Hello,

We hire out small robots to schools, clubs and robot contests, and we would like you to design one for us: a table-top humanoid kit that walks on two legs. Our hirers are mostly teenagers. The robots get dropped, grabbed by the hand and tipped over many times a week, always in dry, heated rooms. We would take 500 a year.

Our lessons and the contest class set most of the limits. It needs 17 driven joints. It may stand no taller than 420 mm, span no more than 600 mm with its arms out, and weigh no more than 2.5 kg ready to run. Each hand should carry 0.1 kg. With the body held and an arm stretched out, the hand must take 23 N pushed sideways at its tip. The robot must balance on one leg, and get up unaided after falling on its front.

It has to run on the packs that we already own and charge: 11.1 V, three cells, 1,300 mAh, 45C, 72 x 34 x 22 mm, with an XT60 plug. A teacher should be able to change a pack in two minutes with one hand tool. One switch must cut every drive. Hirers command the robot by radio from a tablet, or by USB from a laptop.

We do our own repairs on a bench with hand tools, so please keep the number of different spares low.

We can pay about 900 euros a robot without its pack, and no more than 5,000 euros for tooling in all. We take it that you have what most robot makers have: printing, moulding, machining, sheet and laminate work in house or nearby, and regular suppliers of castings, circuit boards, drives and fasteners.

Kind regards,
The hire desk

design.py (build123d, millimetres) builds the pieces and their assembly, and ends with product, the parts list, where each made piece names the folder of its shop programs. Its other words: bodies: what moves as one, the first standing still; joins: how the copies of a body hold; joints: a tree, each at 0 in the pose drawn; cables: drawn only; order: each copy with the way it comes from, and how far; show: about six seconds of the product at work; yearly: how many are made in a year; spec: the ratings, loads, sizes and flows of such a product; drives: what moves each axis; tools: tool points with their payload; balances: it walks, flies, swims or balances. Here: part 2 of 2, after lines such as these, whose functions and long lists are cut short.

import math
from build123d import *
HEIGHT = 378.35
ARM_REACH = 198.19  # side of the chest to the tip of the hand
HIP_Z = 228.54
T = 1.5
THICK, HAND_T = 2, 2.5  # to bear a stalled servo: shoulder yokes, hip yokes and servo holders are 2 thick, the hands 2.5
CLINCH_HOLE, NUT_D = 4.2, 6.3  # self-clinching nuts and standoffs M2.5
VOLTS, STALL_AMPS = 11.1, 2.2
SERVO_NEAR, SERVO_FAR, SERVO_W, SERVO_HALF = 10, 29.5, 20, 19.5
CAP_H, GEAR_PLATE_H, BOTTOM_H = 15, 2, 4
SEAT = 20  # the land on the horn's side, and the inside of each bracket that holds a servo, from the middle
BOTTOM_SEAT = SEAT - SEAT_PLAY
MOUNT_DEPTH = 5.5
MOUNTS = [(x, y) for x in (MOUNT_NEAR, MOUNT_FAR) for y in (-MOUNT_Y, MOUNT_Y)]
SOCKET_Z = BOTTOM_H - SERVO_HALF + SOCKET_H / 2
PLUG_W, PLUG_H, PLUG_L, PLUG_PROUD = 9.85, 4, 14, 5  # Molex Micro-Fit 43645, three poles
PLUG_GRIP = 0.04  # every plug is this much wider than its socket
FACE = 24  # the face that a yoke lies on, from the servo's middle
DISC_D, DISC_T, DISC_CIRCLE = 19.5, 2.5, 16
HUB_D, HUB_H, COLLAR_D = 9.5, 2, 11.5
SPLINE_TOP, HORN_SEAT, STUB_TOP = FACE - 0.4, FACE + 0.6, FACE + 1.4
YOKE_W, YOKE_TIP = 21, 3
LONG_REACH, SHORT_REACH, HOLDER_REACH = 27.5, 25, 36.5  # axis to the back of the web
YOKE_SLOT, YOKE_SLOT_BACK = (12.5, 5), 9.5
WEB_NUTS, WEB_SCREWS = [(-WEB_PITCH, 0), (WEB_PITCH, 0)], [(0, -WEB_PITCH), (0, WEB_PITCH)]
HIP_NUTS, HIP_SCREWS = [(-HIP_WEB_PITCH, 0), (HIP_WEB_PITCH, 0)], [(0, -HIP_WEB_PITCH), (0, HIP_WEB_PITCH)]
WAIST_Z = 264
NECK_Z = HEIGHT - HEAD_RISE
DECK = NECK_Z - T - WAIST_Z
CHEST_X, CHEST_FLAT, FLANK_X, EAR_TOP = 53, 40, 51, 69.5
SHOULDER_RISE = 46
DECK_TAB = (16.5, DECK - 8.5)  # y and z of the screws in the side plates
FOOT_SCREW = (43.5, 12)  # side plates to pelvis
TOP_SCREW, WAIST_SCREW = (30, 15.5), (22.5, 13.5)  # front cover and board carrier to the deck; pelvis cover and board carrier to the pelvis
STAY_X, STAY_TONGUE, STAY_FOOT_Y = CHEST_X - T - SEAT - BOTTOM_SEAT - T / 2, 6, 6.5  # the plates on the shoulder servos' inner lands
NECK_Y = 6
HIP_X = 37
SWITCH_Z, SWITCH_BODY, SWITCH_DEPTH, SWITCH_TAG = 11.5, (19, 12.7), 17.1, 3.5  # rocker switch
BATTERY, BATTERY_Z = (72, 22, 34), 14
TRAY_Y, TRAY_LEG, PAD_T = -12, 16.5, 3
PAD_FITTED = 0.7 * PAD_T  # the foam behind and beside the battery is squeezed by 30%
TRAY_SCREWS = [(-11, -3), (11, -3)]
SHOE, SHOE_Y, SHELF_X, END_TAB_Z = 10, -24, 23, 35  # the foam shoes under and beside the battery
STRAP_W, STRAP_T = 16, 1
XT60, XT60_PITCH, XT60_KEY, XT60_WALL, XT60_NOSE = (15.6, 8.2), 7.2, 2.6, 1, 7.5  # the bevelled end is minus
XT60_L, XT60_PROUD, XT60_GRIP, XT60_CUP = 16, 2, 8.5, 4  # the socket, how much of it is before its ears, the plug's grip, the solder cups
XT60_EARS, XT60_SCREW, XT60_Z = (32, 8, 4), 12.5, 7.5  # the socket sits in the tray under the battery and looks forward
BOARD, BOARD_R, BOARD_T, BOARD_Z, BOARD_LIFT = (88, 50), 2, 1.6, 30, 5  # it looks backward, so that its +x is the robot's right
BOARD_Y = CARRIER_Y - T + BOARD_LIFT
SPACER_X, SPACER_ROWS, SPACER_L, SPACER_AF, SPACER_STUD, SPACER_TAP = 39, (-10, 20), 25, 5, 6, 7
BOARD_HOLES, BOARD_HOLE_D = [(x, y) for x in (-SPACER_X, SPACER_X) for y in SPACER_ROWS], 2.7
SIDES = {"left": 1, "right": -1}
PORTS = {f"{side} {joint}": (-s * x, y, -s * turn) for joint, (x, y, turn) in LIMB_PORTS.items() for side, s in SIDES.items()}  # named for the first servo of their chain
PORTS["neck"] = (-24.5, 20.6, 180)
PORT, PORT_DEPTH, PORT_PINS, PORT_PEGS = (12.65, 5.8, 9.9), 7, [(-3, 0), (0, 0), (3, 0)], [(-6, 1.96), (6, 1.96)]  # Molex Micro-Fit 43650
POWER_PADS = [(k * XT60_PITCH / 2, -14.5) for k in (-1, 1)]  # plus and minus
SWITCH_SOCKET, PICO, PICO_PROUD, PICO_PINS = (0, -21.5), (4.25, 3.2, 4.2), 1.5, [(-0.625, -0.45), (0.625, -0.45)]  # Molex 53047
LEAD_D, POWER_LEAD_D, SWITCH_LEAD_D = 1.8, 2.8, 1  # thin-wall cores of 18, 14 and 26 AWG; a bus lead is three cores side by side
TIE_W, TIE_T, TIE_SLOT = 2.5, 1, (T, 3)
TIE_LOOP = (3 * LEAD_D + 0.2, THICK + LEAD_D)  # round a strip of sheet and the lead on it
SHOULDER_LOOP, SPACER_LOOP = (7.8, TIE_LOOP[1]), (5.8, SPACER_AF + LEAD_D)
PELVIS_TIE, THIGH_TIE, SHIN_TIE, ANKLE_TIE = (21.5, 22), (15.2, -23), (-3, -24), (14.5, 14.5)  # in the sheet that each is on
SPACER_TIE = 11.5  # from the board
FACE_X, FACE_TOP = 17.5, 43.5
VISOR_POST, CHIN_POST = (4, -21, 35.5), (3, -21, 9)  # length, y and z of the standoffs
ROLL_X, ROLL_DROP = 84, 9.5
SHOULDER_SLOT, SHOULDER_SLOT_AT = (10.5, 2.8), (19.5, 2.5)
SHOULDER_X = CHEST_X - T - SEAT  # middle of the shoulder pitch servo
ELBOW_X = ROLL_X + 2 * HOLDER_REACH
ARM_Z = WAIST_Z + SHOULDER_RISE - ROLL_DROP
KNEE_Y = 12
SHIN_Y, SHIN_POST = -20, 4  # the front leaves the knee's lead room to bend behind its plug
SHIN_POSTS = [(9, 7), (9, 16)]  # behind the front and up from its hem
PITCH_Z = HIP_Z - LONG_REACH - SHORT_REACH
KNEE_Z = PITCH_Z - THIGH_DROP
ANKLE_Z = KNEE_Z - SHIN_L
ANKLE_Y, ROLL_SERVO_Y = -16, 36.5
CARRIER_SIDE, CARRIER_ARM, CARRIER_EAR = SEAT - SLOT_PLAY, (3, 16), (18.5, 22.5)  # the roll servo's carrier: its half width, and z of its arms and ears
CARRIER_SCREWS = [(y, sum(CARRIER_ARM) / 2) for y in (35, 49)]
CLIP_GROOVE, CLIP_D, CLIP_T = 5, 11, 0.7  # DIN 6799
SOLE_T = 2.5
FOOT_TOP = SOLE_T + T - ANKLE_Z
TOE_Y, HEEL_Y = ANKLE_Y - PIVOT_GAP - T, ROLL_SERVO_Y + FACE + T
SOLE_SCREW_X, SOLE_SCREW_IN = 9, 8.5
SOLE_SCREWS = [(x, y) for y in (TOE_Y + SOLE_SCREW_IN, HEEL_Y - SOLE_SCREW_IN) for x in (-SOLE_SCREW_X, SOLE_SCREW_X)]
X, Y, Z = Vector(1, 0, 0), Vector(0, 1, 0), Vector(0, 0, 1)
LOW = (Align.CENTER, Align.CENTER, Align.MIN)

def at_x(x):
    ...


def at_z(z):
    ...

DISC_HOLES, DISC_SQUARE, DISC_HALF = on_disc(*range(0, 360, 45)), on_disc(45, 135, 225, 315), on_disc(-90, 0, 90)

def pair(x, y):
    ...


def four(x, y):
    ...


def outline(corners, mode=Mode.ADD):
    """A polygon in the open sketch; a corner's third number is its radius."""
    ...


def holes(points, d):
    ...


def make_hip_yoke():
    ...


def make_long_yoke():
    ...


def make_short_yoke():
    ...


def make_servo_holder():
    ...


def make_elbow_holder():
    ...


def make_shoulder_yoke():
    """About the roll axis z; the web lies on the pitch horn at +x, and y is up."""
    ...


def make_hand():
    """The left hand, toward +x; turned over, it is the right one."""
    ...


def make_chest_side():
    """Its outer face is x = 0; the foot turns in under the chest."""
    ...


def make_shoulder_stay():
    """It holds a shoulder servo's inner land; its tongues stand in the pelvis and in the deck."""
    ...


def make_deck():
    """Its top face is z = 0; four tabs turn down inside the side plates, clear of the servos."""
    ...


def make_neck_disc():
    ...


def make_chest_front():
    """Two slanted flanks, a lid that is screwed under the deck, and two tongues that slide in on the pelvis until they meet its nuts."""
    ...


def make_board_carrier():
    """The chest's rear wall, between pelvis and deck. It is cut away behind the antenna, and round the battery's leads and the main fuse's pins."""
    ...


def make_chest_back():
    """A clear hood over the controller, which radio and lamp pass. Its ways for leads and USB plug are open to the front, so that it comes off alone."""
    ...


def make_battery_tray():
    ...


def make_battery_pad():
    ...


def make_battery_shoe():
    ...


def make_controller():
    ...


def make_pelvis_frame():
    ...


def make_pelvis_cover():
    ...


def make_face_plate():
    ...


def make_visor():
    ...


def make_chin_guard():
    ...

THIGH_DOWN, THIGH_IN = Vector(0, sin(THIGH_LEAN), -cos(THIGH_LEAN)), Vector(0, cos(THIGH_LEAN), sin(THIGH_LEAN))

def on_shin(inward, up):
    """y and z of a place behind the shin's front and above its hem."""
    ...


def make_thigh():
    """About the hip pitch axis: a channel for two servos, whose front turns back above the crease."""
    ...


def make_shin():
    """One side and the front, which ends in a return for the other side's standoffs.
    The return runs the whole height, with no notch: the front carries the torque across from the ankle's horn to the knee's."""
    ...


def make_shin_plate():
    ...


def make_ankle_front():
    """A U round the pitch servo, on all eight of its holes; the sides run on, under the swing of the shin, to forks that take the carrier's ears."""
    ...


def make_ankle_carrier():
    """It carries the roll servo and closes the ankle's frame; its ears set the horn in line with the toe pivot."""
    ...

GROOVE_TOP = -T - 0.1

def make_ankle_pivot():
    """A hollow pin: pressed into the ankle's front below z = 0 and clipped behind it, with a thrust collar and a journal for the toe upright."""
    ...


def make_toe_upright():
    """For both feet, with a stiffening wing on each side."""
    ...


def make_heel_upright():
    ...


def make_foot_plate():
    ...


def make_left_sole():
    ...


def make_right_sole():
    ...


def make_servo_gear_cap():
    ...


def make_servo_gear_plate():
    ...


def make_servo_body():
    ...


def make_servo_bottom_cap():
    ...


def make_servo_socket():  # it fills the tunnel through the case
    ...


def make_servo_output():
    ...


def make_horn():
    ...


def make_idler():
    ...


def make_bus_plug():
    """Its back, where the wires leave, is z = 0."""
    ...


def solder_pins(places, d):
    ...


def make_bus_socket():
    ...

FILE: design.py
def xt60_section(wall):
    """The outline of an XT60, less a wall; its bevelled end, at +x, is minus."""
    x, y, key = XT60[0] / 2 - wall, XT60[1] / 2 - wall, XT60_KEY - wall / 2
    outline([(-x, -y), (x - key, -y), (x, key - y), (x, y - key), (x - key, y), (-x, y)])


def solder_cups(z):
    with Locations(*[(x, 0, z) for x in (-XT60_PITCH / 2, XT60_PITCH / 2)]):
        Cylinder(2.2, XT60_CUP, align=LOW)


def make_power_socket():
    """The male half, with its pins in a shroud; the face of its ears is z = 0."""
    with BuildPart() as part:
        with BuildSketch(at_z(XT60_PROUD)):
            xt60_section(0)
        extrude(amount=-XT60_L)
        with BuildSketch():
            RectangleRounded(*XT60_EARS[:2], 2)
            holes(pair(XT60_SCREW, 0), 2.5)
        extrude(amount=-XT60_EARS[2])
        with BuildSketch(at_z(XT60_PROUD)):
            xt60_section(XT60_WALL)
        extrude(amount=-XT60_NOSE, mode=Mode.SUBTRACT)
        solder_cups(XT60_PROUD - XT60_L - XT60_CUP)
    return part.part


def make_power_plug():
    """The female half, on the battery's leads; its nose hangs from z = 0."""
    with BuildPart() as part:
        with BuildSketch():
            xt60_section(0)
        extrude(amount=XT60_GRIP)
        with BuildSketch():
            xt60_section(XT60_WALL - PLUG_GRIP / 2)
        extrude(amount=-XT60_NOSE)
        solder_cups(XT60_GRIP)
    return part.part


PICO_MOUTH = (3.2, 2.2, 3)


def make_switch_socket():
    with BuildPart() as part:
        Box(*PICO, align=LOW)
        with Locations((0, 0, PICO[2] - PICO_MOUTH[2])):
            Box(*PICO_MOUTH, align=LOW, mode=Mode.SUBTRACT)
        solder_pins(PICO_PINS, 0.35)
    return part.part


def make_switch_plug():
    with BuildPart() as part:
        with Locations((0, 0, -PICO_PROUD)):
            Box(*PICO[:2], PICO_PROUD, align=LOW)
        with Locations((0, 0, -PICO_PROUD - PICO_MOUTH[2])):
            Box(PICO_MOUTH[0] + PLUG_GRIP, *PICO_MOUTH[1:], align=LOW)
    return part.part


def make_cable_tie(loop):
    with BuildPart() as part:
        with BuildSketch():
            RectangleRounded(loop[0] + 2 * TIE_T, loop[1] + 2 * TIE_T, TIE_T)
            Rectangle(*loop, mode=Mode.SUBTRACT)
        extrude(amount=TIE_W / 2, both=True)
        with Locations((0, loop[1] / 2)):
            Box(4.5, 3.5, 4.5, align=(Align.CENTER, Align.MIN, Align.CENTER))
    return part.part


def make_battery():
    with BuildPart() as part:
        Box(*BATTERY, align=(Align.CENTER, Align.MAX, Align.MIN))
        fillet(part.edges().filter_by(Axis.X), 1.5)
    return part.part


def make_strap():
    """Round the battery, its pad and the tray's wall."""
    front, back = -BATTERY[1], PAD_FITTED + T
    with BuildPart() as part:
        with BuildSketch(at_x(0)):
            with Locations(((front + back) / 2, BATTERY[2] / 2)):
                RectangleRounded(back - front + 2 * STRAP_T, BATTERY[2] + 2 * STRAP_T, STRAP_T)
                Rectangle(back - front, BATTERY[2], mode=Mode.SUBTRACT)
        extrude(amount=STRAP_W / 2, both=True)
    return part.part


def make_switch():
    with BuildPart() as part:
        Box(21, 15, 2, align=LOW)
        with Locations((0, 0, -11)):
            Box(*SWITCH_BODY, 11, align=LOW)
        with Locations(*[(x, 0, -SWITCH_DEPTH) for x in (-SWITCH_TAG, SWITCH_TAG)]):
            Box(0.8, 4.8, SWITCH_DEPTH - 11, align=LOW)
        with BuildSketch(Plane.XZ):
            outline([(-8.3, 2), (8.3, 2), (8.3, 5), (-8.3, 3)])
        extrude(amount=5, both=True)
    return part.part


# Standard fasteners, all of them

def domed_screw(d, length, head_d, head_h, rim, crown):
    with BuildPart() as part:
        with BuildSketch(Plane.XZ):
            with BuildLine():
                Polyline((crown / 2, head_h), (0, head_h), (0, -length), (0.38 * d, -length), (d / 2, 0.12 * d - length), (d / 2, 0), (head_d / 2, 0), (head_d / 2, rim))
                RadiusArc((head_d / 2, rim), (crown / 2, head_h), -0.45 * head_d)
            make_face()
        revolve(axis=Axis.Z)
    return part.part


def make_pan_screw(length):
    blank = domed_screw(2, length, 4, 1.6, 0.7, 2.4)
    with BuildPart() as part:
        add(blank)
        with BuildSketch(at_z(1.6)):
            Rectangle(2, 0.5)
            Rectangle(0.5, 2)
        extrude(amount=-0.9, mode=Mode.SUBTRACT)
    return part.part


def make_button_screw(d, length, head_d, head_h, key):
    blank = domed_screw(d, length, head_d, head_h, 0.25, key + 0.5)
    with BuildPart() as part:
        add(blank)
        with BuildSketch(at_z(head_h)):
            RegularPolygon(key / 2, 6, major_radius=False)
        extrude(amount=-1, mode=Mode.SUBTRACT)
    return part.part


def make_sole_screw():
    with BuildPart() as part:
        with BuildSketch(Plane.XZ):
            outline([(0, 0), (0, -8), (1, -8), (1.25, -7.75), (1.25, -1.55), (2.8, 0)])
        revolve(axis=Axis.Z)
        with BuildSketch():
            RegularPolygon(0.75, 6, major_radius=False)
        extrude(amount=-1, mode=Mode.SUBTRACT)
    return part.part


def make_clinch_nut():
    with BuildPart() as part:
        with BuildSketch(Plane.XZ):
            outline([(1.25, -0.9), (CLINCH_HOLE / 2, -0.9), (CLINCH_HOLE / 2, 0), (NUT_D / 2, 0), (NUT_D / 2, 1.5), (1.25, 1.5)])
        revolve(axis=Axis.Z)
    return part.part


def make_spacer():
    with BuildPart() as part:
        with BuildSketch():
            RegularPolygon(SPACER_AF / 2, 6, major_radius=False, rotation=30)
        extrude(amount=SPACER_L)
        with Locations((0, 0, -SPACER_STUD)):
            Cylinder(1.25, SPACER_STUD, align=LOW)
        with Locations((0, 0, SPACER_L)):
            Hole(1.25, SPACER_TAP)
    return part.part


def make_pivot_clip():
    with BuildPart() as part:
        with BuildSketch():
            Circle(CLIP_D / 2)
            holes([(0, 0)], CLIP_GROOVE)
            Rectangle(CLIP_D, 4.2, align=(Align.MIN, Align.CENTER), mode=Mode.SUBTRACT)
        extrude(amount=CLIP_T)
    return part.part


def make_standoff(length):
    with BuildPart() as part:
        Cylinder(CLINCH_HOLE / 2, length, align=LOW)
        Hole(1.25)
    return part.part


# Where every copy goes, on which body, and in which order

PLACES, BODIES, JOINS, JOINTS, DRIVES, SERVOS, PLUGS, TIES = {}, {"torso": []}, [], [], [], {}, {}, {}


def frame(origin, x_dir, z_dir):
    return Plane(origin, x_dir, z_dir).location


def level(at, z):
    """The face of a servo, yoke or holder at that height, looking outward."""
    return at * Pos(0, 0, z) * Rot(180 * (z < 0), 0, 0)


def fit(piece, at, body):
    """Enters one copy and gives its name."""
    PLACES.setdefault(piece, []).append(at)
    BODIES.setdefault(body, []).append(f"{piece}-{len(PLACES[piece])}")
    return BODIES[body][-1]


def put(copies, way=None, travel=60):
    step = {"put": [copies] if isinstance(copies, str) else copies}
    return step | {"from": list(way), "travel": travel} if way else step


def aside(name, steps, way=None, travel=80):
    """Builds a group on the bench and puts it in."""
    return [{"group": name, "steps": steps}, put("@" + name, way, travel)]


def screws(piece, at, points, body):
    return put([fit(piece, at * Pos(*p), body) for p in points], Plane(at).z_dir, 10)


def pressed(piece, at, points, body, host):
    step = screws(piece, at, points, body)
    JOINS.extend([copy, host, "press"] for copy in step["put"])
    return step


def on_both_faces(piece, at, z, points, body):
    return [screws(piece, level(at, s * z), points, body) for s in (1, -1)]


def on_both_lands(at, body, t=T):
    return on_both_faces("Case screw", at, SEAT + t, MOUNTS, body)


def servo(joint, at, horn_at, case_body, horn_body, idler_body=None):
    """A servo with its horn and, where it has one, its idler."""
    case = [fit("Servo " + shell, at, case_body) for shell in ("gear cap", "gear plate", "body", "bottom cap", "socket")]
    output = fit("Servo output", horn_at, horn_body)
    DRIVES.append({"joint": joint, "by": [case[0], output], "rated": 0.8, "peak": 2.45, "speed": 400, "brake": False})
    SERVOS[joint] = (at, case_body, case[-1])
    up = Plane(at).z_dir
    steps = [put(case + [output]), put(fit("Horn", horn_at, horn_body), up, 10), screws("Centre screw", level(horn_at, HORN_SEAT), [(0, 0)], horn_body)]
    if idler_body:
        steps += [put(fit("Idler", horn_at * Rot(180, 0, 0), idler_body), -up, 10), screws("Centre screw", level(at, -STUB_TOP), [(0, 0)], case_body)]
    return steps


def plug(joint, toward, role="in"):
    """Plugs a lead into the socket of a servo that looks that way; its place and way are kept for the leads."""
    at, body, socket = SERVOS[joint]
    s = 1 if Plane(at).y_dir.dot(toward) > 0 else -1
    back = at * frame((0, s * (SERVO_W / 2 + PLUG_PROUD), SOCKET_Z), X * -s, Y * s)
    PLUGS[joint, role] = (back, body)
    return pressed("Bus plug", back, [(0, 0)], body, socket) | {"travel": PLUG_L - PLUG_PROUD + 1}


def tie(name, host, body, at, along, away, t=T, piece="Cable tie", loop=TIE_LOOP, head=1):
    """Ties a lead that runs along the host, which is t thick, over the point at; the tie's head is on the lead (1) or behind the host (-1)."""
    copy = fit(piece, frame(at + away * (loop[1] / 2 - t), away.cross(along) * head, along), body)
    JOINS.append([copy, host, "tie"])
    TIES[name] = (body, at + away * (LEAD_D / 2), along)
    return put(copy) | {"in_place": "wound"}


def last(piece):
    return f"{piece}-{len(PLACES[piece])}"


def hinge(name, on, moves, at, axis, low, high):
    JOINTS.append({"name": name, "type": "hinge", "on": on, "moves": moves, "at": list(at), "axis": list(axis), "range": [low, high]})


def web_inside(at, reach):
    return at * frame((reach, 0, 0), Z, -X)


def with_web_nuts(piece, at, reach, body, nuts=WEB_NUTS):
    bracket = fit(piece, at, body)
    return [put(bracket), pressed("Clinch nut", web_inside(at, reach), nuts, body, bracket)]


def crossed(body, first, second, nuts=WEB_NUTS, bolts=WEB_SCREWS):
    """Two U brackets, each as (piece, place, reach to the inside of its web), bolted back to back; the first's nuts take the second's bolts."""
    return [*with_web_nuts(*first, body, nuts), *aside(f"{body} second bracket", with_web_nuts(*second, body), -Plane(second[1]).x_dir, 20),
            *(screws("Frame screw", web_inside(at, reach), points, body) for (_, at, reach), points in ((first, WEB_SCREWS), (second, bolts)))]


def build_head():
    at, axis = Pos(0, NECK_Y, NECK_Z), frame((0, NECK_Y, NECK_Z + FACE), -Y, -Z)
    hinge("neck", "torso", "head", at.position, Z, -90, 90)
    JOINTS.append({"name": "neck idler", "type": "hinge", "on": "head", "moves": "neck idler", "at": list(level(axis, -FACE).position), "axis": list(Z)})
    face, steps = fit("Face plate", at, "head"), []
    on_cheek = lambda s, x, post: at * frame((s * x, *post[1:]), Y, X * s)
    for piece, post in (("Long standoff", VISOR_POST), ("Short standoff", CHIN_POST)):
        steps += [pressed(piece, on_cheek(s, FACE_X - T, post), [(0, 0)], "head", face) for s in (1, -1)]
    steps += aside("neck servo", servo("neck", axis, axis, "head", "torso", "neck idler"), Y)
    steps.append(screws("Case screw", level(axis, SEAT + T), MOUNTS, "head"))
    for piece, post in (("Visor", VISOR_POST), ("Chin guard", CHIN_POST)):
        steps.append(put(fit(piece, at, "head"), -Y))
        steps += [screws("Frame screw", on_cheek(s, FACE_X + post[0], post), [(0, 0)], "head") for s in (1, -1)]
    return [put(face), *steps, plug("neck", X)]


WAIST = Pos(0, 0, WAIST_Z)
TURNED = {s: WAIST * Rot(0, 0, 90 - 90 * s) for s in SIDES.values()}
BOARD_AT = frame((0, BOARD_Y, WAIST_Z + BOARD_Z), -X, Y)
BOARD_TOP = BOARD_AT * Pos(0, 0, BOARD_T)
XT60_AT = frame((0, TRAY_Y + T, WAIST_Z + XT60_Z), -X, -Y)


def under_waist(points, sheets=1):
    return screws("Frame screw", frame((0, 0, WAIST_Z - sheets * T), X, -Z), [(x, -y) for x, y in points], "torso")


def build_deck():
    deck = fit("Deck", WAIST * Pos(0, 0, DECK), "torso")
    return [put(deck), *(pressed("Clinch nut", at * frame((CHEST_X - 2 * T, 0, 0), -Y, -X), pair(*DECK_TAB), "torso", deck) for at in TURNED.values()),
            put(fit("Neck disc", Pos(0, NECK_Y, NECK_Z - T), "torso"), Z, 20), *aside("head", build_head(), Z, 30),
            screws("Case screw", frame((0, NECK_Y, NECK_Z - 2 * T), X, -Z), DISC_SQUARE, "torso")]


def build_chest_side(side, s):
    """A shoulder servo between its side plate and its stay."""
    plate, axis = fit("Chest side", TURNED[s] * Pos(CHEST_X, 0, 0), "torso"), TURNED[s] * frame((SHOULDER_X, 0, SHOULDER_RISE), -Z, X)
    feet = [(FOOT_SCREW[0], y) for y in (-FOOT_SCREW[1], FOOT_SCREW[1])]
    return [put(plate), pressed("Clinch nut", TURNED[s] * Pos(0, 0, T), feet, "torso", plate),
            *aside(f"{side} shoulder pitch servo", servo(f"{side} shoulder pitch", axis, axis, "torso", f"{side} shoulder"), X * -s, 30),
            screws("Case screw", level(axis, SEAT + T), MOUNTS, "torso"), put(fit("Shoulder stay", WAIST * Pos(s * STAY_X, 0, 0), "torso"), X * -s, 10),
            screws("Case screw", level(axis, -BOTTOM_SEAT - T), MOUNTS, "torso"), plug(f"{side} shoulder pitch", Y)]


def build_carrier():
    """The board carrier with the controller, and the spacers that hold this and take the back cover."""
    carrier, board = fit("Board carrier", WAIST, "torso"), fit("Controller", BOARD_AT, "torso")
    sockets = [fit("Bus socket", BOARD_TOP * Location((x, y), turn), "torso") for x, y, turn in PORTS.values()]
    sockets.append(fit("Switch socket", BOARD_TOP * Pos(*SWITCH_SOCKET), "torso"))
    JOINS.extend([socket, board, "solder"] for socket in sockets)
    return [put(carrier), pressed("Clinch nut", WAIST * frame((0, 0, DECK - 2 * T), -X, -Z), pair(*TOP_SCREW), "torso", carrier),
            pressed("Clinch nut", WAIST * Pos(0, 0, T), pair(*WAIST_SCREW), "torso", carrier),
            pressed("Board standoff", BOARD_AT * Pos(0, 0, -BOARD_LIFT), BOARD_HOLES, "torso", carrier),
            *aside("controller", [put(board), put(sockets, Y, 15)], Y), screws("Spacer", BOARD_TOP, BOARD_HOLES, "torso")]


def build_tray():
    tray = fit("Battery tray", WAIST, "torso")
    pad = fit("Battery pad", frame((0, TRAY_Y, WAIST_Z + BATTERY_Z + BATTERY[2] / 2), X, -Y), "torso")
    shelves = [fit("Battery shoe", WAIST * Pos(s * SHELF_X, SHOE_Y, BATTERY_Z - PAD_T), "torso") for s in (1, -1)]
    ends = [fit("Battery shoe", WAIST * frame((s * (BATTERY[0] / 2 + PAD_FITTED), SHOE_Y, END_TAB_Z), Y, X * -s), "torso") for s in (1, -1)]
    JOINS.extend([foam, tray, "glue"] for foam in (pad, *shelves, *ends))
    return [put(tray), pressed("Clinch nut", WAIST * Pos(0, 0, T), TRAY_SCREWS, "torso", tray), put(pad, -Y, 30), put(shelves + ends, -Y, 20)]


def build_torso():
    """From the pelvis upward, without the chest's covers."""
    hips, cover_nuts = Pos(0, 0, HIP_Z), pair(WAIST_SCREW[0], -WAIST_SCREW[1])
    pelvis = fit("Pelvis frame", hips, "torso")
    steps = [put(pelvis), pressed("Clinch nut", WAIST, cover_nuts, "torso", pelvis),
             *aside("board carrier", build_carrier(), Z, 30), under_waist(pair(*WAIST_SCREW)), *aside("battery tray", build_tray(), Z, 60), under_waist(TRAY_SCREWS),
             put(fit("Power socket", XT60_AT, "torso"), Y, 5), screws("Frame screw", XT60_AT * Pos(0, 0, T), pair(XT60_SCREW, 0), "torso")]
    for side, s in SIDES.items():
        group, way_in = aside(f"{side} chest side", build_chest_side(side, s))
        steps += [group, way_in | {"path": [[0, 0, 3 * T], [s * CHEST_X, 0, 0]]}]  # in from the side, and down on to the stay's tongue
    steps += [under_waist(four(*FOOT_SCREW)), *aside("deck", build_deck(), Z, 30), screws("Frame screw", WAIST * Pos(0, 0, DECK), pair(*TOP_SCREW), "torso"),
              *(screws("Frame screw", at * frame((CHEST_X, 0, 0), Y, X), pair(*DECK_TAB), "torso") for at in TURNED.values())]
    for side, s in SIDES.items():
        axis = frame((s * HIP_X, 0, HIP_Z), Z, -Y)
        steps += aside(f"{side} hip roll servo", servo(f"{side} hip roll", axis, axis, "torso", f"{side} hip", f"{side} hip"), -Z)
        steps += on_both_lands(axis, "torso")
    switch = fit("Switch", frame((0, SEAT + T, HIP_Z + SWITCH_Z), -X, Y), "torso")
    JOINS.append([switch, pelvis, "snap"])
    steps += [put(switch, Y, 30), put(fit("Pelvis cover", hips, "torso"), -Y), under_waist(cover_nuts, 2)]
    return steps + [step for side, s in SIDES.items() for step in (plug(f"{side} hip roll", X * s), plug(f"{side} hip roll", X * -s, "out"))]


def close_chest():
    """The leads are plugged into the board from behind and tied; then come the back cover, the battery and the front cover."""
    steps = []
    for k, (name, (x, y, turn)) in enumerate(PORTS.items(), 1):
        PLUGS[name, "board"] = (BOARD_TOP * Location((x, y, PORT[2] - PORT_DEPTH + PLUG_L), (0, 0, turn)), "torso")
        steps.append(pressed("Bus plug", PLUGS[name, "board"][0], [(0, 0)], "torso", f"Bus socket-{k}"))
    PLUGS["switch", "board"] = (BOARD_TOP * Pos(*SWITCH_SOCKET, PICO[2] + PICO_PROUD), "torso")
    steps.append(pressed("Switch plug", PLUGS["switch", "board"][0], [(0, 0)], "torso", "Switch socket-1"))
    for name, s, row, away in (("left arm", 1, 0, X), ("right arm", -1, 0, -X), ("neck", 1, 1, -X)):
        hole = (-s * SPACER_X, SPACER_ROWS[row])
        at = (BOARD_TOP * Pos(*hole, SPACER_TIE)).position + away * (SPACER_AF / 2)
        steps.append(tie(name, f"Spacer-{BOARD_HOLES.index(hole) + 1}", "torso", at, -Y, away, SPACER_AF, "Spacer tie", SPACER_LOOP, 1 if row == 0 else -1))
    for side, s in SIDES.items():
        steps.append(tie(f"{side} pelvis", "Pelvis frame-1", "torso", Vector(s * PELVIS_TIE[0], SEAT + T, HIP_Z + PELVIS_TIE[1]), -Z, Y))
    steps += [put(fit("Chest back", WAIST, "torso"), Y), screws("Long frame screw", BOARD_TOP * Pos(0, 0, SPACER_L + T), BOARD_HOLES, "torso")]
    cell_at = WAIST * Pos(0, TRAY_Y - PAD_FITTED, BATTERY_Z)
    battery, strap, cover = fit("Battery", cell_at, "torso"), fit("Strap", cell_at, "torso"), fit("Chest front", WAIST, "torso")
    JOINS.extend([[strap, "Battery tray-1", "tie"], [strap, battery, "tie"]])
    steps += [pressed("Power plug", XT60_AT * Pos(0, 0, XT60_PROUD), [(0, 0)], "torso", "Power socket-1"), put(battery, -Y), put(strap) | {"in_place": "wound"}]
    nuts = pressed("Clinch nut", WAIST * frame((0, 0, DECK - 2 * T), X, -Z), pair(*TOP_SCREW), "torso", cover)
    return steps + [*aside("chest front", [put(cover), nuts], -Y), screws("Frame screw", WAIST * Pos(0, 0, DECK), pair(TOP_SCREW[0], -TOP_SCREW[1]), "torso")]


def build_arm(side, s):
    shoulder, upper, fore = (f"{side} {link}" for link in ("shoulder", "upper arm", "forearm"))
    out, pitch = X * s, frame((s * SHOULDER_X, 0, WAIST_Z + SHOULDER_RISE), -Z, X * s)
    roll, elbow = frame((s * ROLL_X, 0, ARM_Z), out, -Y), frame((s * ELBOW_X, 0, ARM_Z), -out, Z)
    shoulder_yoke, elbow_yoke = frame(roll.position, -out, Y * s), frame(elbow.position, out, Z)
    hinge(f"{side} shoulder pitch", "torso", shoulder, level(pitch, FACE).position, -X, -120, 120)
    hinge(f"{side} shoulder roll", shoulder, upper, roll.position, Y * -s, -85, 85)
    hinge(f"{side} elbow", upper, fore, elbow.position, Z * -s, -90, 90)
    steps = crossed(upper, ("Servo holder", roll, HOLDER_REACH - THICK), ("Elbow holder", elbow, HOLDER_REACH - T))
    for joint, at, horn_body, t in ((f"{side} shoulder roll", roll, shoulder, THICK), (f"{side} elbow", elbow, fore, T)):
        steps += aside(joint + " servo", servo(joint, at, at, upper, horn_body, horn_body), -Plane(at).x_dir, 30) + on_both_lands(at, upper, t)
    steps += [plug(f"{side} shoulder roll", Z, "out"), plug(f"{side} elbow", Y)]
    wrist, tied = elbow.position + out * LONG_REACH, roll.position + Vector(-s * SHOULDER_SLOT_AT[0], FACE + THICK, -5.8)
    forearm = [*with_web_nuts("Long yoke", elbow_yoke, LONG_REACH - T, fore), put(fit("Hand", frame(wrist, out, Z * s), fore), out, 20),
               screws("Long frame screw", frame(wrist + out * HAND_T, Z, out), WEB_NUTS, fore)]
    return [put(fit("Shoulder yoke", shoulder_yoke, shoulder), out, 20), screws("Yoke screw", level(pitch, FACE + THICK), DISC_SQUARE, shoulder),
            *aside(upper, steps, out, 30), *on_both_faces("Yoke screw", shoulder_yoke, FACE + THICK, DISC_HALF, shoulder),
            *aside(fore, forearm, out, 30), *on_both_faces("Bracket screw", elbow_yoke, FACE + T, DISC_HALF, fore), plug(f"{side} shoulder roll", -Z),
            tie(shoulder, last("Shoulder yoke"), shoulder, tied, out, Y, THICK, "Shoulder tie", SHOULDER_LOOP)]


def build_ankle(side, at, pitch, roll):
    shin, ankle, foot = (f"{side} {link}" for link in ("shin", "ankle", "foot"))
    front, pivot = fit("Ankle front", at, ankle), at * frame((0, ANKLE_Y, 0), X, -Y)
    carrier, sides = fit("Ankle carrier", at, ankle), [(s, [(s * y, z) for y, z in CARRIER_SCREWS]) for s in (1, -1)]
    heel = [put(carrier), *(pressed("Clinch nut", at * frame((-s * (CARRIER_SIDE - T), 0, 0), Y * s, X * s), points, ankle, carrier) for s, points in sides),
            *aside(f"{side} ankle roll servo", servo(f"{side} ankle roll", roll, roll, ankle, foot), -Y), screws("Case screw", level(roll, SEAT + T), MOUNTS, ankle)]
    pin, clip = pressed("Ankle pivot", pivot, [(0, 0)], ankle, front), fit("Pivot clip", pivot * Pos(0, 0, GROOVE_TOP - CLIP_T) * Rot(0, 0, -90), ankle)
    JOINS.append([clip, *pin["put"], "snap"])
    return [put(front), pin, put(clip, Z, 12),
            *aside(f"{side} ankle pitch servo", servo(f"{side} ankle pitch", pitch, pitch, ankle, shin, shin), -Z, 50), *on_both_lands(pitch, ankle),
            plug(f"{side} ankle pitch", Y), *aside(f"{side} ankle carrier", heel, Y, 55),
            *(screws("Frame screw", at * frame((s * (SEAT + T), 0, 0), Y * s, X * s), points, ankle) for s, points in sides), plug(f"{side} ankle roll", -X, "out")]


def build_foot(side, s, at, roll):
    foot, floor, steps = f"{side} foot", at * Pos(0, 0, -ANKLE_Z), []
    for piece, place, way in (("Toe upright", at * Pos(0, TOE_Y, 0), -Y), ("Heel upright", at * Pos(0, HEEL_Y, 0) * Rot(0, 0, 180), Y)):
        upright = fit(piece, place, foot)
        nuts = pressed("Clinch nut", place * Pos(0, 0, FOOT_TOP + T), pair(SOLE_SCREW_X, SOLE_SCREW_IN), foot, upright)
        steps += aside(f"{foot} {piece.lower()}", [put(upright), nuts], way, 30)
    plate = floor * Pos(0, 0, SOLE_T + T / 2) * Rot(0, 90 - 90 * s, 0) * Pos(0, 0, -T / 2)
    return steps + [screws("Bracket screw", level(roll, FACE + T), DISC_SQUARE, foot), put(fit("Foot plate", plate, foot), -Z, 20),
                    put(fit(f"{side.title()} sole", floor, foot), -Z, 20),
                    screws("Sole screw", floor * frame((0, 0, 0.05), X, -Z), [(x, -y) for x, y in SOLE_SCREWS], foot)]

def build_leg(side, s):
    """Both legs are built alike, but for the foot."""
    hip, thigh, shin, ankle, foot = (f"{side} {link}" for link in ("hip", "thigh", "shin", "ankle", "foot"))
    top, knee_at, ankle_at = Pos(s * HIP_X, 0, PITCH_Z), Pos(s * HIP_X, KNEE_Y, KNEE_Z), Pos(s * HIP_X, KNEE_Y, ANKLE_Z)
    roll_yoke, pitch_yoke = frame((s * HIP_X, 0, HIP_Z), -Z, -Y), frame(top.position, Z, -X)
    hip_pitch, knee, knee_horn = frame(top.position, -Z, -X), frame(knee_at.position, -THIGH_DOWN, -X), frame(knee_at.position, Z, -X)
    ankle_pitch, ankle_roll = frame(ankle_at.position, Z, X), ankle_at * frame((0, ROLL_SERVO_Y, 0), Z, Y)
    hinge(f"{side} hip roll", "torso", hip, roll_yoke.position, Y * -s, -10, 80)
    hinge(f"{side} hip pitch", hip, thigh, top.position, -X, -45, 100)
    hinge(f"{side} knee", thigh, shin, knee_at.position, X, 0, 120)
    hinge(f"{side} ankle pitch", shin, ankle, ankle_at.position, -X, -60, 60)
    hinge(f"{side} ankle roll", ankle, foot, ankle_at.position, Y * -s, -30, 30)
    steps = [put(fit("Thigh", top, thigh))]
    for joint, at, horn_at, horn_body, way in ((f"{side} knee", knee, knee_horn, shin, THIGH_IN), (f"{side} hip pitch", hip_pitch, hip_pitch, hip, Y)):
        steps += aside(joint + " servo", servo(joint, at, horn_at, thigh, horn_body, horn_body), way, 40)
        steps += on_both_lands(at, thigh)
    steps.append(plug(f"{side} knee", -Y, "out"))
    steps += aside(hip, crossed(hip, ("Hip yoke", roll_yoke, LONG_REACH - THICK), ("Short yoke", pitch_yoke, SHORT_REACH - T), HIP_NUTS, HIP_SCREWS), Z, 30)
    steps += on_both_faces("Bracket screw", pitch_yoke, FACE + T, DISC_HALF, hip)
    front, posts = fit("Shin", knee_at, shin), [on_shin(*p) for p in SHIN_POSTS]
    group, way_in = aside(shin, [put(front), pressed("Long standoff", knee_at * frame((FACE - SHIN_POST, 0, 0), Y, X), posts, shin, front)])
    steps += [group, way_in | {"path": [[-HUB_H - 1, 0, 0], [0, -60, 0]]}]  # in from the front, its return beside the knee's lead, and across on to the horn's hub
    steps.append(screws("Bracket screw", level(knee_horn, FACE + T), DISC_SQUARE, shin))
    steps += aside(ankle, build_ankle(side, ankle_at, ankle_pitch, ankle_roll), X)
    steps += [put(fit("Shin plate", knee_at * Pos(FACE, 0, 0), shin), X, 20), *on_both_faces("Bracket screw", ankle_pitch, FACE + T, DISC_SQUARE, shin),
              screws("Bracket screw", level(knee_horn, -FACE - T), DISC_SQUARE, shin), screws("Frame screw", knee_at * frame((FACE + T, 0, 0), Y, X), posts, shin),
              *build_foot(side, s, ankle_at, ankle_roll)]
    steps += [plug(f"{side} ankle roll", X), tie(ankle, last("Ankle front"), ankle, ankle_at.position + Vector(SEAT, *ANKLE_TIE), -Z, -X),
              tie(shin, last("Shin plate"), shin, knee_at.position + Vector(FACE, *SHIN_TIE), -Z, -X)]
    strips = {name: Vector(s * (HIP_X + k * (YOKE_W - TIE_LOOP[0]) / 2), FACE + THICK, HIP_Z - LONG_REACH + YOKE_SLOT_BACK) for name, k in (("inner", -1), ("outer", 1))}
    return [*aside(f"{side} leg", steps, -Z, 30), *on_both_faces("Yoke screw", roll_yoke, FACE + THICK, DISC_HALF, hip),
            plug(f"{side} hip pitch", Y), plug(f"{side} knee", Y), tie(thigh, last("Thigh"), thigh, top.position + Vector(SEAT, *THIGH_TIE), -Z, -X),
            *(tie(f"{hip} {name}", last("Hip yoke"), hip, at, -Z, Y, THICK) for name, at in strips.items())]


ORDER = build_torso()
for side, s in SIDES.items():
    ORDER += build_arm(side, s) + build_leg(side, s)
ORDER += close_chest()


# Each lead that crosses a joint is tied on both sides of it, or ends in a latched plug there, with a loop for the whole range between.

def lead(*stops, d=LEAD_D, finish="black rubber"):
    return {"d": d, "finish": finish, "through": [[body, list(at), list(Vector(heading).normalized())] for body, at, heading in stops]}


def leaving(name, role="board", across=(0, 0)):
    back, body = PLUGS[name, role]
    return body, (back * Pos(*across)).position, Plane(back).z_dir


def entering(name):
    body, at, heading = leaving(name, "in")
    return body, at, -heading


def beside(stop, s=1):
    """Gives stops on the same body, measured from that one; s = -1 mirrors them for the right side."""
    body, at, _ = stop
    return lambda x, y, z, a, b, c: (body, at + Vector(s * x, y, z), (s * a, b, c))


def arm_leads(side, s):
    pitch, roll, elbow = (f"{side} {joint}" for joint in ("shoulder pitch", "shoulder roll", "elbow"))
    held, tied = TIES[f"{side} arm"], TIES[f"{side} shoulder"]
    by_port, by_pitch, by_held, by_tied, by_roll, by_elbow = (beside(stop, s) for stop in (leaving(pitch), entering(pitch), held, tied, leaving(roll, "out"), entering(elbow)))
    return [
        # board to shoulder pitch, inside the chest
        lead(leaving(pitch), by_port(6, 6, 0, 1, 0, 0), by_port(15, -2, 0, 0, -1, 0), by_port(16, -18, -2, 0, -3, 1), by_pitch(20, 1, -4, -1, 0, 0),
             by_pitch(5, 6, -3, -2, 0, 1), entering(pitch)),
        # board to shoulder roll, with a loop for the pitch behind the yoke and one for the roll
        lead(leaving(roll), by_held(-5, 11.5, 7, 1, 0, 0), by_held(1, 6, 2.5, -1, -4, -3), held, by_held(7, -10, 1, 1, 0, 0), by_held(16, 2, 2, 0, 3, 1),
             by_held(16, 16, 19, 0, 0, 1), by_held(14, 3, 34, 0, -1, 0), by_tied(-7, 1, 7, 0, 0, -1), tied, by_tied(11, 6, 0, 1, 2, 0),
             by_roll(9, 28, -24, 2, -1, -1), by_roll(7, 7, -39, -1, -2, 0), entering(roll)),
        # shoulder roll to elbow
        lead(leaving(roll, "out"), by_roll(7, 1, 7, 1, 0, 0), by_roll(36, 12, -8, 3, 0, -2), by_elbow(-8, 7, 1, 1, 0, 0), entering(elbow))]


def leg_leads(side, s):
    """Down to the hip's ties the legs' leads are mirrored; below these they are alike."""
    roll, pitch, knee, ankle_pitch, ankle_roll = (f"{side} {joint}" for joint in ("hip roll", "hip pitch", "knee", "ankle pitch", "ankle roll"))
    pelvis, inner, outer, thigh, shin, ankle = (TIES[f"{side} {name}"] for name in ("pelvis", "hip inner", "hip outer", "thigh", "shin", "ankle"))
    by_port, by_roll, by_pelvis, by_inner, by_outer = (beside(stop, s) for stop in (leaving(roll), entering(roll), pelvis, inner, outer))
    by_pitch, by_knee, by_shin, by_ankle = (beside(stop) for stop in (entering(pitch), entering(knee), shin, ankle))
    return [
        # board to hip roll, round the side of the pelvis
        lead(leaving(roll), by_port(-1, 6, -6, 0, 0, -1), by_port(5, 4, -12, 3, -1, 0), by_port(18, -8, -11, 1, -3, 0), by_port(22, -19, -21, 1, -2, -3),
             by_roll(7, 2, 8, 0, -1, -3), entering(roll)),
        # hip roll to hip pitch, with a loop for each
        lead(leaving(roll, "out"), by_roll(-37, 7, -2, 0, 1, 0), by_roll(-38, 18, -1, 0, 1, 0), by_roll(-28, 23.5, -2, 3, -2, -1), inner,
             by_inner(0, 9, -18, 0, 1, -1), by_pitch(-7, 29, -3, 0, 0, -1), by_pitch(-3, 15, -9, 0, -2, 1), entering(pitch)),
        # board to knee, with loops for hip roll and hip pitch
        lead(leaving(knee), by_pelvis(-8, 29, 22, 0, -1, -4), by_pelvis(-8, 23, 17.5, 0, -1, 0), by_pelvis(-2, 4, 11, 1, -2, -2), pelvis,
             by_pelvis(13, 13, -16, 6, 2, -1), outer, by_outer(0, 13, -18, 0, 3, -1), by_pitch(4, 39, -4, 0, 0, -1), by_pitch(4, 14, -15, 0, -1, 0), thigh,
             by_knee(0, 5, 9, 0, 1, -4), entering(knee)),
        # knee to ankle roll, with the knee's loop inside the shin and the ankle's behind it
        lead(leaving(knee, "out"), by_shin(-14, -16.5, 10.5, -3, 1, -4), by_shin(-33, -12, -2, -1, 0, 0), by_shin(-42, -2, 0, 0, 2, 1), by_shin(-8, 0, 7, 1, 0, 0),
             shin, by_shin(-5, 4, -11, -1, 2, -1), by_shin(-8, 32, -7, 0, 1, 0), by_ankle(-4, 14, 17, 0, -1, 0), by_ankle(-1, 0, 6, 0, 0, -1), ankle,
             by_ankle(-1.5, -2, -7, 0, -1, -2), by_ankle(1.5, 2.5, -15, 1, 5, 0), entering(ankle_roll)),
        # ankle roll to ankle pitch
        lead(leaving(ankle_roll, "out"), by_ankle(-46, 11, -23, 0, 0, -1), by_ankle(-40, 7, -31, 2, -1, 0), by_ankle(-32.5, 5.5, -23, 0, 1, 2),
             entering(ankle_pitch))]


def head_lead():
    by_tie, by_head = beside(TIES["neck"]), beside(entering("neck"))
    return lead(leaving("neck"), by_tie(-5.7, 10.8, 0.8, 1, 0, 0), by_tie(-0.2, 5.3, 0.5, 0, -1, 0), TIES["neck"], by_tie(-1, -7, 8, 0, 0, 1),
                by_tie(-12, -1, 24, -3, 1, 2), by_head(-8, 30, -6, 0, -1, 3), by_head(2, 18, 3, 2, -3, 0), by_head(7, 7, 1, 0, -1, 0), entering("neck"))


def power_leads():
    """Plus and minus from the battery to its plug and from the socket to the board, and the two cores to the main switch."""
    by_cell = beside(("torso", Vector(BATTERY[0] / 2, TRAY_Y - PAD_FITTED - BATTERY[1] / 2, WAIST_Z + BATTERY_Z), X))
    by_switch = beside(("torso", Vector(0, SEAT + T - SWITCH_DEPTH, HIP_Z + SWITCH_Z), Y))
    leads = []
    for k, pad, bow, colour in zip((1, -1), POWER_PADS, ((-24, -8.3, -7), (-25, -11.6, -6)), ("red rubber", "black rubber")):
        plug_cup, socket_cup = (("torso", (XT60_AT * Pos(pad[0], 0, z)).position, Y) for z in (XT60_PROUD + XT60_GRIP + XT60_CUP, XT60_PROUD - XT60_L - XT60_CUP))
        lane = 2 + 2 * k
        leads += [lead(by_cell(0, lane, 9, 1, 0, 0), by_cell(9, lane, 0, 0, 0, -1), by_cell(0, lane - 1, -9, -4, -1, 0), by_cell(*bow, -1, 0, 0), plug_cup,
                       d=POWER_LEAD_D, finish=colour),
                  lead(socket_cup, ("torso", (BOARD_AT * Pos(*pad)).position, Y), d=POWER_LEAD_D, finish=colour),
                  lead(leaving("switch", across=(-k * PICO_PINS[1][0], 0)), by_switch(k, 33.8, 29, 0, 0, -1), by_switch(k, 31, 24.5, 0, -1, -1),
                       by_switch(k, 20, 18, 0, -2, -1), by_switch(k * SWITCH_TAG, -5, 5, 0, 0, -1), by_switch(k * SWITCH_TAG, 0, 0, 0, 1, 0), d=SWITCH_LEAD_D, finish=colour)]
    return leads


def both(**angles):
    return {f"{side} {joint.replace('_', ' ')}": angle for joint, angle in angles.items() for side in SIDES}


def one_side(side, **angles):
    return {f"{side} {joint.replace('_', ' ')}": angle for joint, angle in angles.items()}


def weight_on(side, tilt=0):
    """Both legs lean with their soles level, so that the body stands over that foot; a tilt of the torso over that hip lifts the other foot."""
    other = next(name for name in SIDES if name != side)
    return one_side(side, hip_roll=tilt - LEAN, ankle_roll=LEAN) | one_side(other, hip_roll=LEAN - tilt, ankle_roll=-LEAN)


def lifted(side, hip, knee):
    """A leg drawn up with its sole level."""
    return one_side(side, hip_pitch=hip, knee=knee, ankle_pitch=knee - hip)


def arms_swung(forward, back):
    return one_side(forward, shoulder_pitch=60, elbow=60) | one_side(back, shoulder_pitch=-35)


LEAN, TILT = 10, 15  # on one leg, the tilt keeps the standing hip's roll under its rated torque, with loaded hands too
SHOW = [{"move": both(shoulder_roll=-70) | weight_on("right") | {"neck": 60}, "seconds": 0.8},
        {"move": weight_on("right", TILT) | lifted("left", 55, 90) | arms_swung("right", "left") | {"neck": 0}, "seconds": 0.8},
        {"move": weight_on("right") | lifted("left", 0, 0) | both(shoulder_pitch=0, elbow=20), "seconds": 0.6},
        {"move": weight_on("left") | {"neck": -60}, "seconds": 0.5},
        {"move": weight_on("left", TILT) | lifted("right", 55, 90) | arms_swung("left", "right") | {"neck": 0}, "seconds": 0.8},
        {"move": lifted("right", 0, 0) | both(shoulder_pitch=0, elbow=0) | one_side("left", shoulder_roll=0), "seconds": 0.6},
        {"move": one_side("right", hip_roll=30 - TILT, ankle_roll=-25) | {"neck": -30}, "seconds": 0.6},
        {"move": weight_on("left") | one_side("right", shoulder_roll=0) | {"neck": 0}, "seconds": 0.6},
        {"move": both(hip_roll=0, ankle_roll=0, shoulder_roll=65, elbow=40), "seconds": 0.6},
        {"move": both(shoulder_roll=0, elbow=0), "seconds": 0.5}]


def copies(piece, shape):
    return [at * shape for at in PLACES[piece]]


if __name__ == "__main__":
    assembly = Compound(children=[
        *copies("Pelvis frame", make_pelvis_frame()),  # Pelvis frame
        *copies("Pelvis cover", make_pelvis_cover()),  # Pelvis cover
        *copies("Chest side", make_chest_side()),  # Chest side
        *copies("Shoulder stay", make_shoulder_stay()),  # Shoulder stay
        *copies("Board carrier", make_board_carrier()),  # Board carrier
        *copies("Deck", make_deck()),  # Deck
        *copies("Neck disc", make_neck_disc()),  # Neck disc
        *copies("Chest front", make_chest_front()),  # Chest front
        *copies("Chest back", make_chest_back()),  # Chest back
        *copies("Battery tray", make_battery_tray()),  # Battery tray
        *copies("Battery pad", make_battery_pad()),  # Battery pad
        *copies("Battery shoe", make_battery_shoe()),  # Battery shoe
        *copies("Controller", make_controller()),  # Controller
        *copies("Face plate", make_face_plate()),  # Face plate
        *copies("Visor", make_visor()),  # Visor
        *copies("Chin guard", make_chin_guard()),  # Chin guard
        *copies("Shoulder yoke", make_shoulder_yoke()),  # Shoulder yoke
        *copies("Servo holder", make_servo_holder()),  # Servo holder
        *copies("Elbow holder", make_elbow_holder()),  # Elbow holder
        *copies("Hip yoke", make_hip_yoke()),  # Hip yoke
        *copies("Long yoke", make_long_yoke()),  # Long yoke
        *copies("Short yoke", make_short_yoke()),  # Short yoke
        *copies("Hand", make_hand()),  # Hand
        *copies("Thigh", make_thigh()),  # Thigh
        *copies("Shin", make_shin()),  # Shin
        *copies("Shin plate", make_shin_plate()),  # Shin plate
        *copies("Ankle front", make_ankle_front()),  # Ankle front
        *copies("Ankle carrier", make_ankle_carrier()),  # Ankle carrier
        *copies("Ankle pivot", make_ankle_pivot()),  # Ankle pivot
        *copies("Toe upright", make_toe_upright()),  # Toe upright
        *copies("Heel upright", make_heel_upright()),  # Heel upright
        *copies("Foot plate", make_foot_plate()),  # Foot plate
        *copies("Left sole", make_left_sole()),  # Left sole
        *copies("Right sole", make_right_sole()),  # Right sole
        *copies("Servo gear cap", make_servo_gear_cap()),  # Servo gear cap
        *copies("Servo gear plate", make_servo_gear_plate()),  # Servo gear plate
        *copies("Servo body", make_servo_body()),  # Servo body
        *copies("Servo bottom cap", make_servo_bottom_cap()),  # Servo bottom cap
        *copies("Servo socket", make_servo_socket()),  # Servo socket
        *copies("Servo output", make_servo_output()),  # Servo output
        *copies("Horn", make_horn()),  # Horn
        *copies("Idler", make_idler()),  # Idler
        *copies("Bus plug", make_bus_plug()),  # Bus plug
        *copies("Bus socket", make_bus_socket()),  # Bus socket
        *copies("Power socket", make_power_socket()),  # Power socket
        *copies("Power plug", make_power_plug()),  # Power plug
        *copies("Switch socket", make_switch_socket()),  # Switch socket
        *copies("Switch plug", make_switch_plug()),  # Switch plug
        *copies("Cable tie", make_cable_tie(TIE_LOOP)),  # Cable tie
        *copies("Shoulder tie", make_cable_tie(SHOULDER_LOOP)),  # Shoulder tie
        *copies("Spacer tie", make_cable_tie(SPACER_LOOP)),  # Spacer tie
        *copies("Battery", make_battery()),  # Battery
        *copies("Strap", make_strap()),  # Strap
        *copies("Switch", make_switch()),  # Switch
        *copies("Bracket screw", make_pan_screw(4)),  # Bracket screw
        *copies("Yoke screw", make_pan_screw(5)),  # Yoke screw
        *copies("Case screw", make_pan_screw(6)),  # Case screw
        *copies("Centre screw", make_button_screw(3, 6, 5.7, 1.65, 2)),  # Centre screw
        *copies("Frame screw", make_button_screw(2.5, 5, 4.7, 1.4, 1.5)),  # Frame screw
        *copies("Long frame screw", make_button_screw(2.5, 6, 4.7, 1.4, 1.5)),  # Long frame screw
        *copies("Sole screw", make_sole_screw()),  # Sole screw
        *copies("Pivot clip", make_pivot_clip()),  # Pivot clip
        *copies("Clinch nut", make_clinch_nut()),  # Clinch nut
        *copies("Short standoff", make_standoff(CHIN_POST[0])),  # Short standoff
        *copies("Long standoff", make_standoff(VISOR_POST[0])),  # Long standoff
        *copies("Board standoff", make_standoff(BOARD_LIFT)),  # Board standoff
        *copies("Spacer", make_spacer()),  # Spacer
    ])

BRACKETS = ["Pelvis frame", "Pelvis cover", "Chest side", "Shoulder stay", "Board carrier", "Deck", "Neck disc", "Chest front", "Battery tray", "Face plate", "Visor", "Chin guard",
            "Shoulder yoke", "Servo holder", "Elbow holder", "Hip yoke", "Long yoke", "Short yoke", "Hand", "Thigh", "Shin", "Shin plate",
            "Ankle front", "Ankle carrier", "Toe upright", "Heel upright", "Foot plate"]
SERVO = f"serial bus servo {VOLTS} V {STALL_AMPS} A, 25 kg cm, 0.15 s per 60 degrees, steel gears, two ball bearings, position feedback, current limit, two 8.5 A bus sockets"


def made(name, material, finish):
    return {name: {"folder": name.lower().replace(" ", "_"), "material": material, "finish": finish}}


def tapped(d, pitch, points, z0, z1):
    return [{"male": False, "d": d, "pitch": pitch, "from": [*p, z0], "to": [*p, z1]} for p in points]


def bought(name, finish, material, grams, threads=()):
    return {"bought": name, "finish": finish, "material": material, "grams": grams, "threads": list(threads)}


DISC_THREADS = tapped(2, 0.4, DISC_HOLES, FACE, FACE - DISC_T)

product = {
    "name": "17-joint bus-servo humanoid",
    "yearly": 500,
    "pieces": {
        **{name: made(name, "aluminium 5052-H32", "#6c7272 anodised aluminium")[name] for name in BRACKETS},
        **made("Chest back", "PC", "clear"),
        **made("Left sole", "phenolic laminate", "#26282a plastic"),
        **made("Right sole", "phenolic laminate", "#26282a plastic"),
        **made("Ankle pivot", "acetal (POM)", "#3c4040 plastic"),
        **made("Battery pad", "foam", "black foam"),
        **made("Battery shoe", "foam", "black foam"),
        **made("Controller", "FR4", "green plastic"),
        "Servo gear cap": bought(SERVO, "#929898 plastic", "PA6-GF30", 17, tapped(2, 0.4, MOUNTS, SEAT, SEAT - MOUNT_DEPTH)),
        "Servo gear plate": bought(SERVO, "#413c47 plastic", "PA6-GF30", 2),
        "Servo body": bought(SERVO, "#068b06 anodised aluminium", "aluminium 6063-T6", 28),
        "Servo bottom cap": bought(SERVO, "#929898 plastic", "PA6-GF30", 4,
                                   tapped(2, 0.4, MOUNTS, -BOTTOM_SEAT, BOTTOM_H - SERVO_HALF) + tapped(3, 0.5, [(0, 0)], -STUB_TOP, 7.5 - STUB_TOP)),
        "Servo socket": bought(SERVO, "white plastic", "PA6", 1),
        "Servo output": bought(SERVO, "stainless steel", "stainless steel 303", 4, tapped(3, 0.5, [(0, 0)], SPLINE_TOP, SPLINE_TOP - 6.5)),
        "Horn": bought("25T servo disc horn, eight M2 on 16", "#3f4847 anodised aluminium", "aluminium 6061-T6", 2.4, DISC_THREADS),
        "Idler": bought("bus servo idler disc, eight M2 on 16", "#3f4847 anodised aluminium", "aluminium 6061-T6", 2.4, DISC_THREADS),
        "Bus plug": bought("Molex Micro-Fit 43645 plug, 3 poles, 8.5 A on 18 AWG", "black plastic", "PA6", 0.7),
        "Bus socket": bought("Molex Micro-Fit 43650 upright socket, 3 poles, 8.5 A", "black plastic", "PA6", 0.8),
        "Power socket": bought("XT60 male panel socket, 2 poles, 60 A, two M2.5 inserts", "yellow plastic", "PA6", 4, tapped(2.5, 0.45, pair(XT60_SCREW, 0), 0, -XT60_EARS[2])),
        "Power plug": bought("XT60 female plug, 2 poles, 60 A, with sleeved solder cups", "yellow plastic", "PA6", 3.3),
        "Switch socket": bought("Molex 53047 socket, 2 poles, 1 A", "white plastic", "PA6", 0.1),
        "Switch plug": bought("Molex 51021 plug, 2 poles, 1 A", "white plastic", "PA6", 0.1),
        **{name: bought("cable tie 2.5 mm", "black plastic", "PA6", 0.1) for name in ("Cable tie", "Shoulder tie", "Spacer tie")},
        "Battery": bought("lithium polymer battery 3S 11.1 V 1300 mAh 45C with protection board, balance lead and thermistor", "#23408c plastic", "PVC", 112),
        "Strap": bought("hook-and-loop strap 16 mm", "black fabric", "fabric", 2),
        "Switch": {"bought": "SWITCH rocker"},
        # Every screw is bought with a nylon locking patch
        "Bracket screw": {"bought": "ISO7045 M2x4"},
        "Yoke screw": {"bought": "ISO7045 M2x5"},
        "Case screw": {"bought": "ISO7045 M2x6"},
        "Centre screw": {"bought": "ISO7380 M3x6", "finish": "zinc steel"},
        "Frame screw": {"bought": "ISO7380 M2.5x5"},
        "Long frame screw": {"bought": "ISO7380 M2.5x6"},
        "Sole screw": {"bought": "ISO10642 M2.5x8"},
        "Pivot clip": {"bought": "DIN6799 5"},
        "Clinch nut": {"bought": "CLINCH M2.5"},
        "Short standoff": {"bought": "STANDOFF M2.5x3"},
        "Long standoff": {"bought": "STANDOFF M2.5x4"},
        "Board standoff": {"bought": "STANDOFF M2.5x5"},
        "Spacer": bought("nylon hexagon spacer M2.5 x 25, male and female", "black plastic", "PA6", 0.6,
                         [*tapped(2.5, 0.45, [(0, 0)], SPACER_L, SPACER_L - SPACER_TAP), {"male": True, "d": 2.5, "pitch": 0.45, "from": [0, 0, 0], "to": [0, 0, -SPACER_STUD]}]),
    },
    "bodies": BODIES,  # the neck servo keeps its idler, which carries nothing and spins free under its screw
    "joins": JOINS,
    # The controller keeps two ranges from being used to the end alone: a leg swings in only while the other swings out with it,
    # and the heel stays clear of the thigh: the toes point down by over 50 degrees only with the knee under 20, and by over 25 only with it under 110
    "joints": JOINTS,
    "drives": DRIVES,  # peak is the stall torque, rated a third of it, and the speed is that without load
    "tools": [{"on": f"Hand-{k}", "at": [s * (CHEST_X + ARM_REACH), -YOKE_W / 2, ARM_Z], "payload_kg": 0.1}
              for k, s in enumerate(SIDES.values(), 1)],
    "balances": True,
    # Rails
    #   VBAT    11.1 V from the three-cell pack (58 A at 45C), by 14 AWG cores and the XT60 under it (60 A) to J1 and the 30 A blade fuse F1,
    #           the largest that its holder takes; it is slow enough for the peak of all servos stalled
    #   VSERVO  11.1 V, 37.4 A with all 17 servos stalled and 13 A with all at their rated torque, from F1 through the MOSFETs Q2 and Q3 (0.7 milliohm together).
    #           The rocker switch is the stop: it holds their gates on with 1 mA through J2, and when it or its lead opens, every drive is cut
    #   +3V3    3.3 V, 0.05 A, from VSERVO by fuse F9 and regulator U3, for processor U1, radio U2, bus buffer U4, motion memory U5 and the buzzer
    # Each servo holds its own bridge and position sensor and has no brake. It limits its current to 2.2 A: 24.4 W for the 17.1 W of stall torque times
    # free speed, 70%. Leads of three 18 AWG cores (GND, supply, BUS) with a plug at each end (8.5 A) go from the board to a servo's one socket, and
    # from its other socket to the next servo; U4 drives BUS, and U1 reads the positions back from it. No fuse feeds more than three servos.
    #   F2, F3  7 A  left, right arm: J3, J4 to the shoulder pitch, and J5, J6 to shoulder roll and elbow; 6.6 A stalled
    #   F4, F5  5 A  left, right hip: J7, J8 to hip roll and hip pitch; 4.4 A stalled
    #   F6, F7  7 A  left, right leg: J9, J10 to knee, ankle roll and ankle pitch; 6.6 A stalled
    #   F8      3 A  neck: J11; 2.2 A stalled
    # U1 measures the pack through R5 and R6 and sounds the buzzer when it runs low. There is no fan. The USB socket J12, guarded by the TVS array U6, looks down behind the right hip.
    # The pack is charged outside the robot on a balance charger: two screws on the deck free the front cover, and the pack's plug is behind it.
    "cables": [head_lead(), *power_leads()] + [c for side, s in SIDES.items() for c in arm_leads(side, s) + leg_leads(side, s)],
    "order": ORDER,  # a lead goes in with its first plug and hangs free until both its ends are on one assembly; the battery's socket comes on the board's leads
    "show": SHOW,
    "spec": {"size": [2 * (CHEST_X + ARM_REACH), None, HEIGHT], "volts": VOLTS,
             "loads": [{"on": "Hand-1", "newtons": 23, "way": [0, 1, 0], "at": [CHEST_X + ARM_REACH, -YOKE_W / 2, ARM_Z]}],  # on a nearly empty pack the elbow all but stalls at this
             "grams": 1800},
}
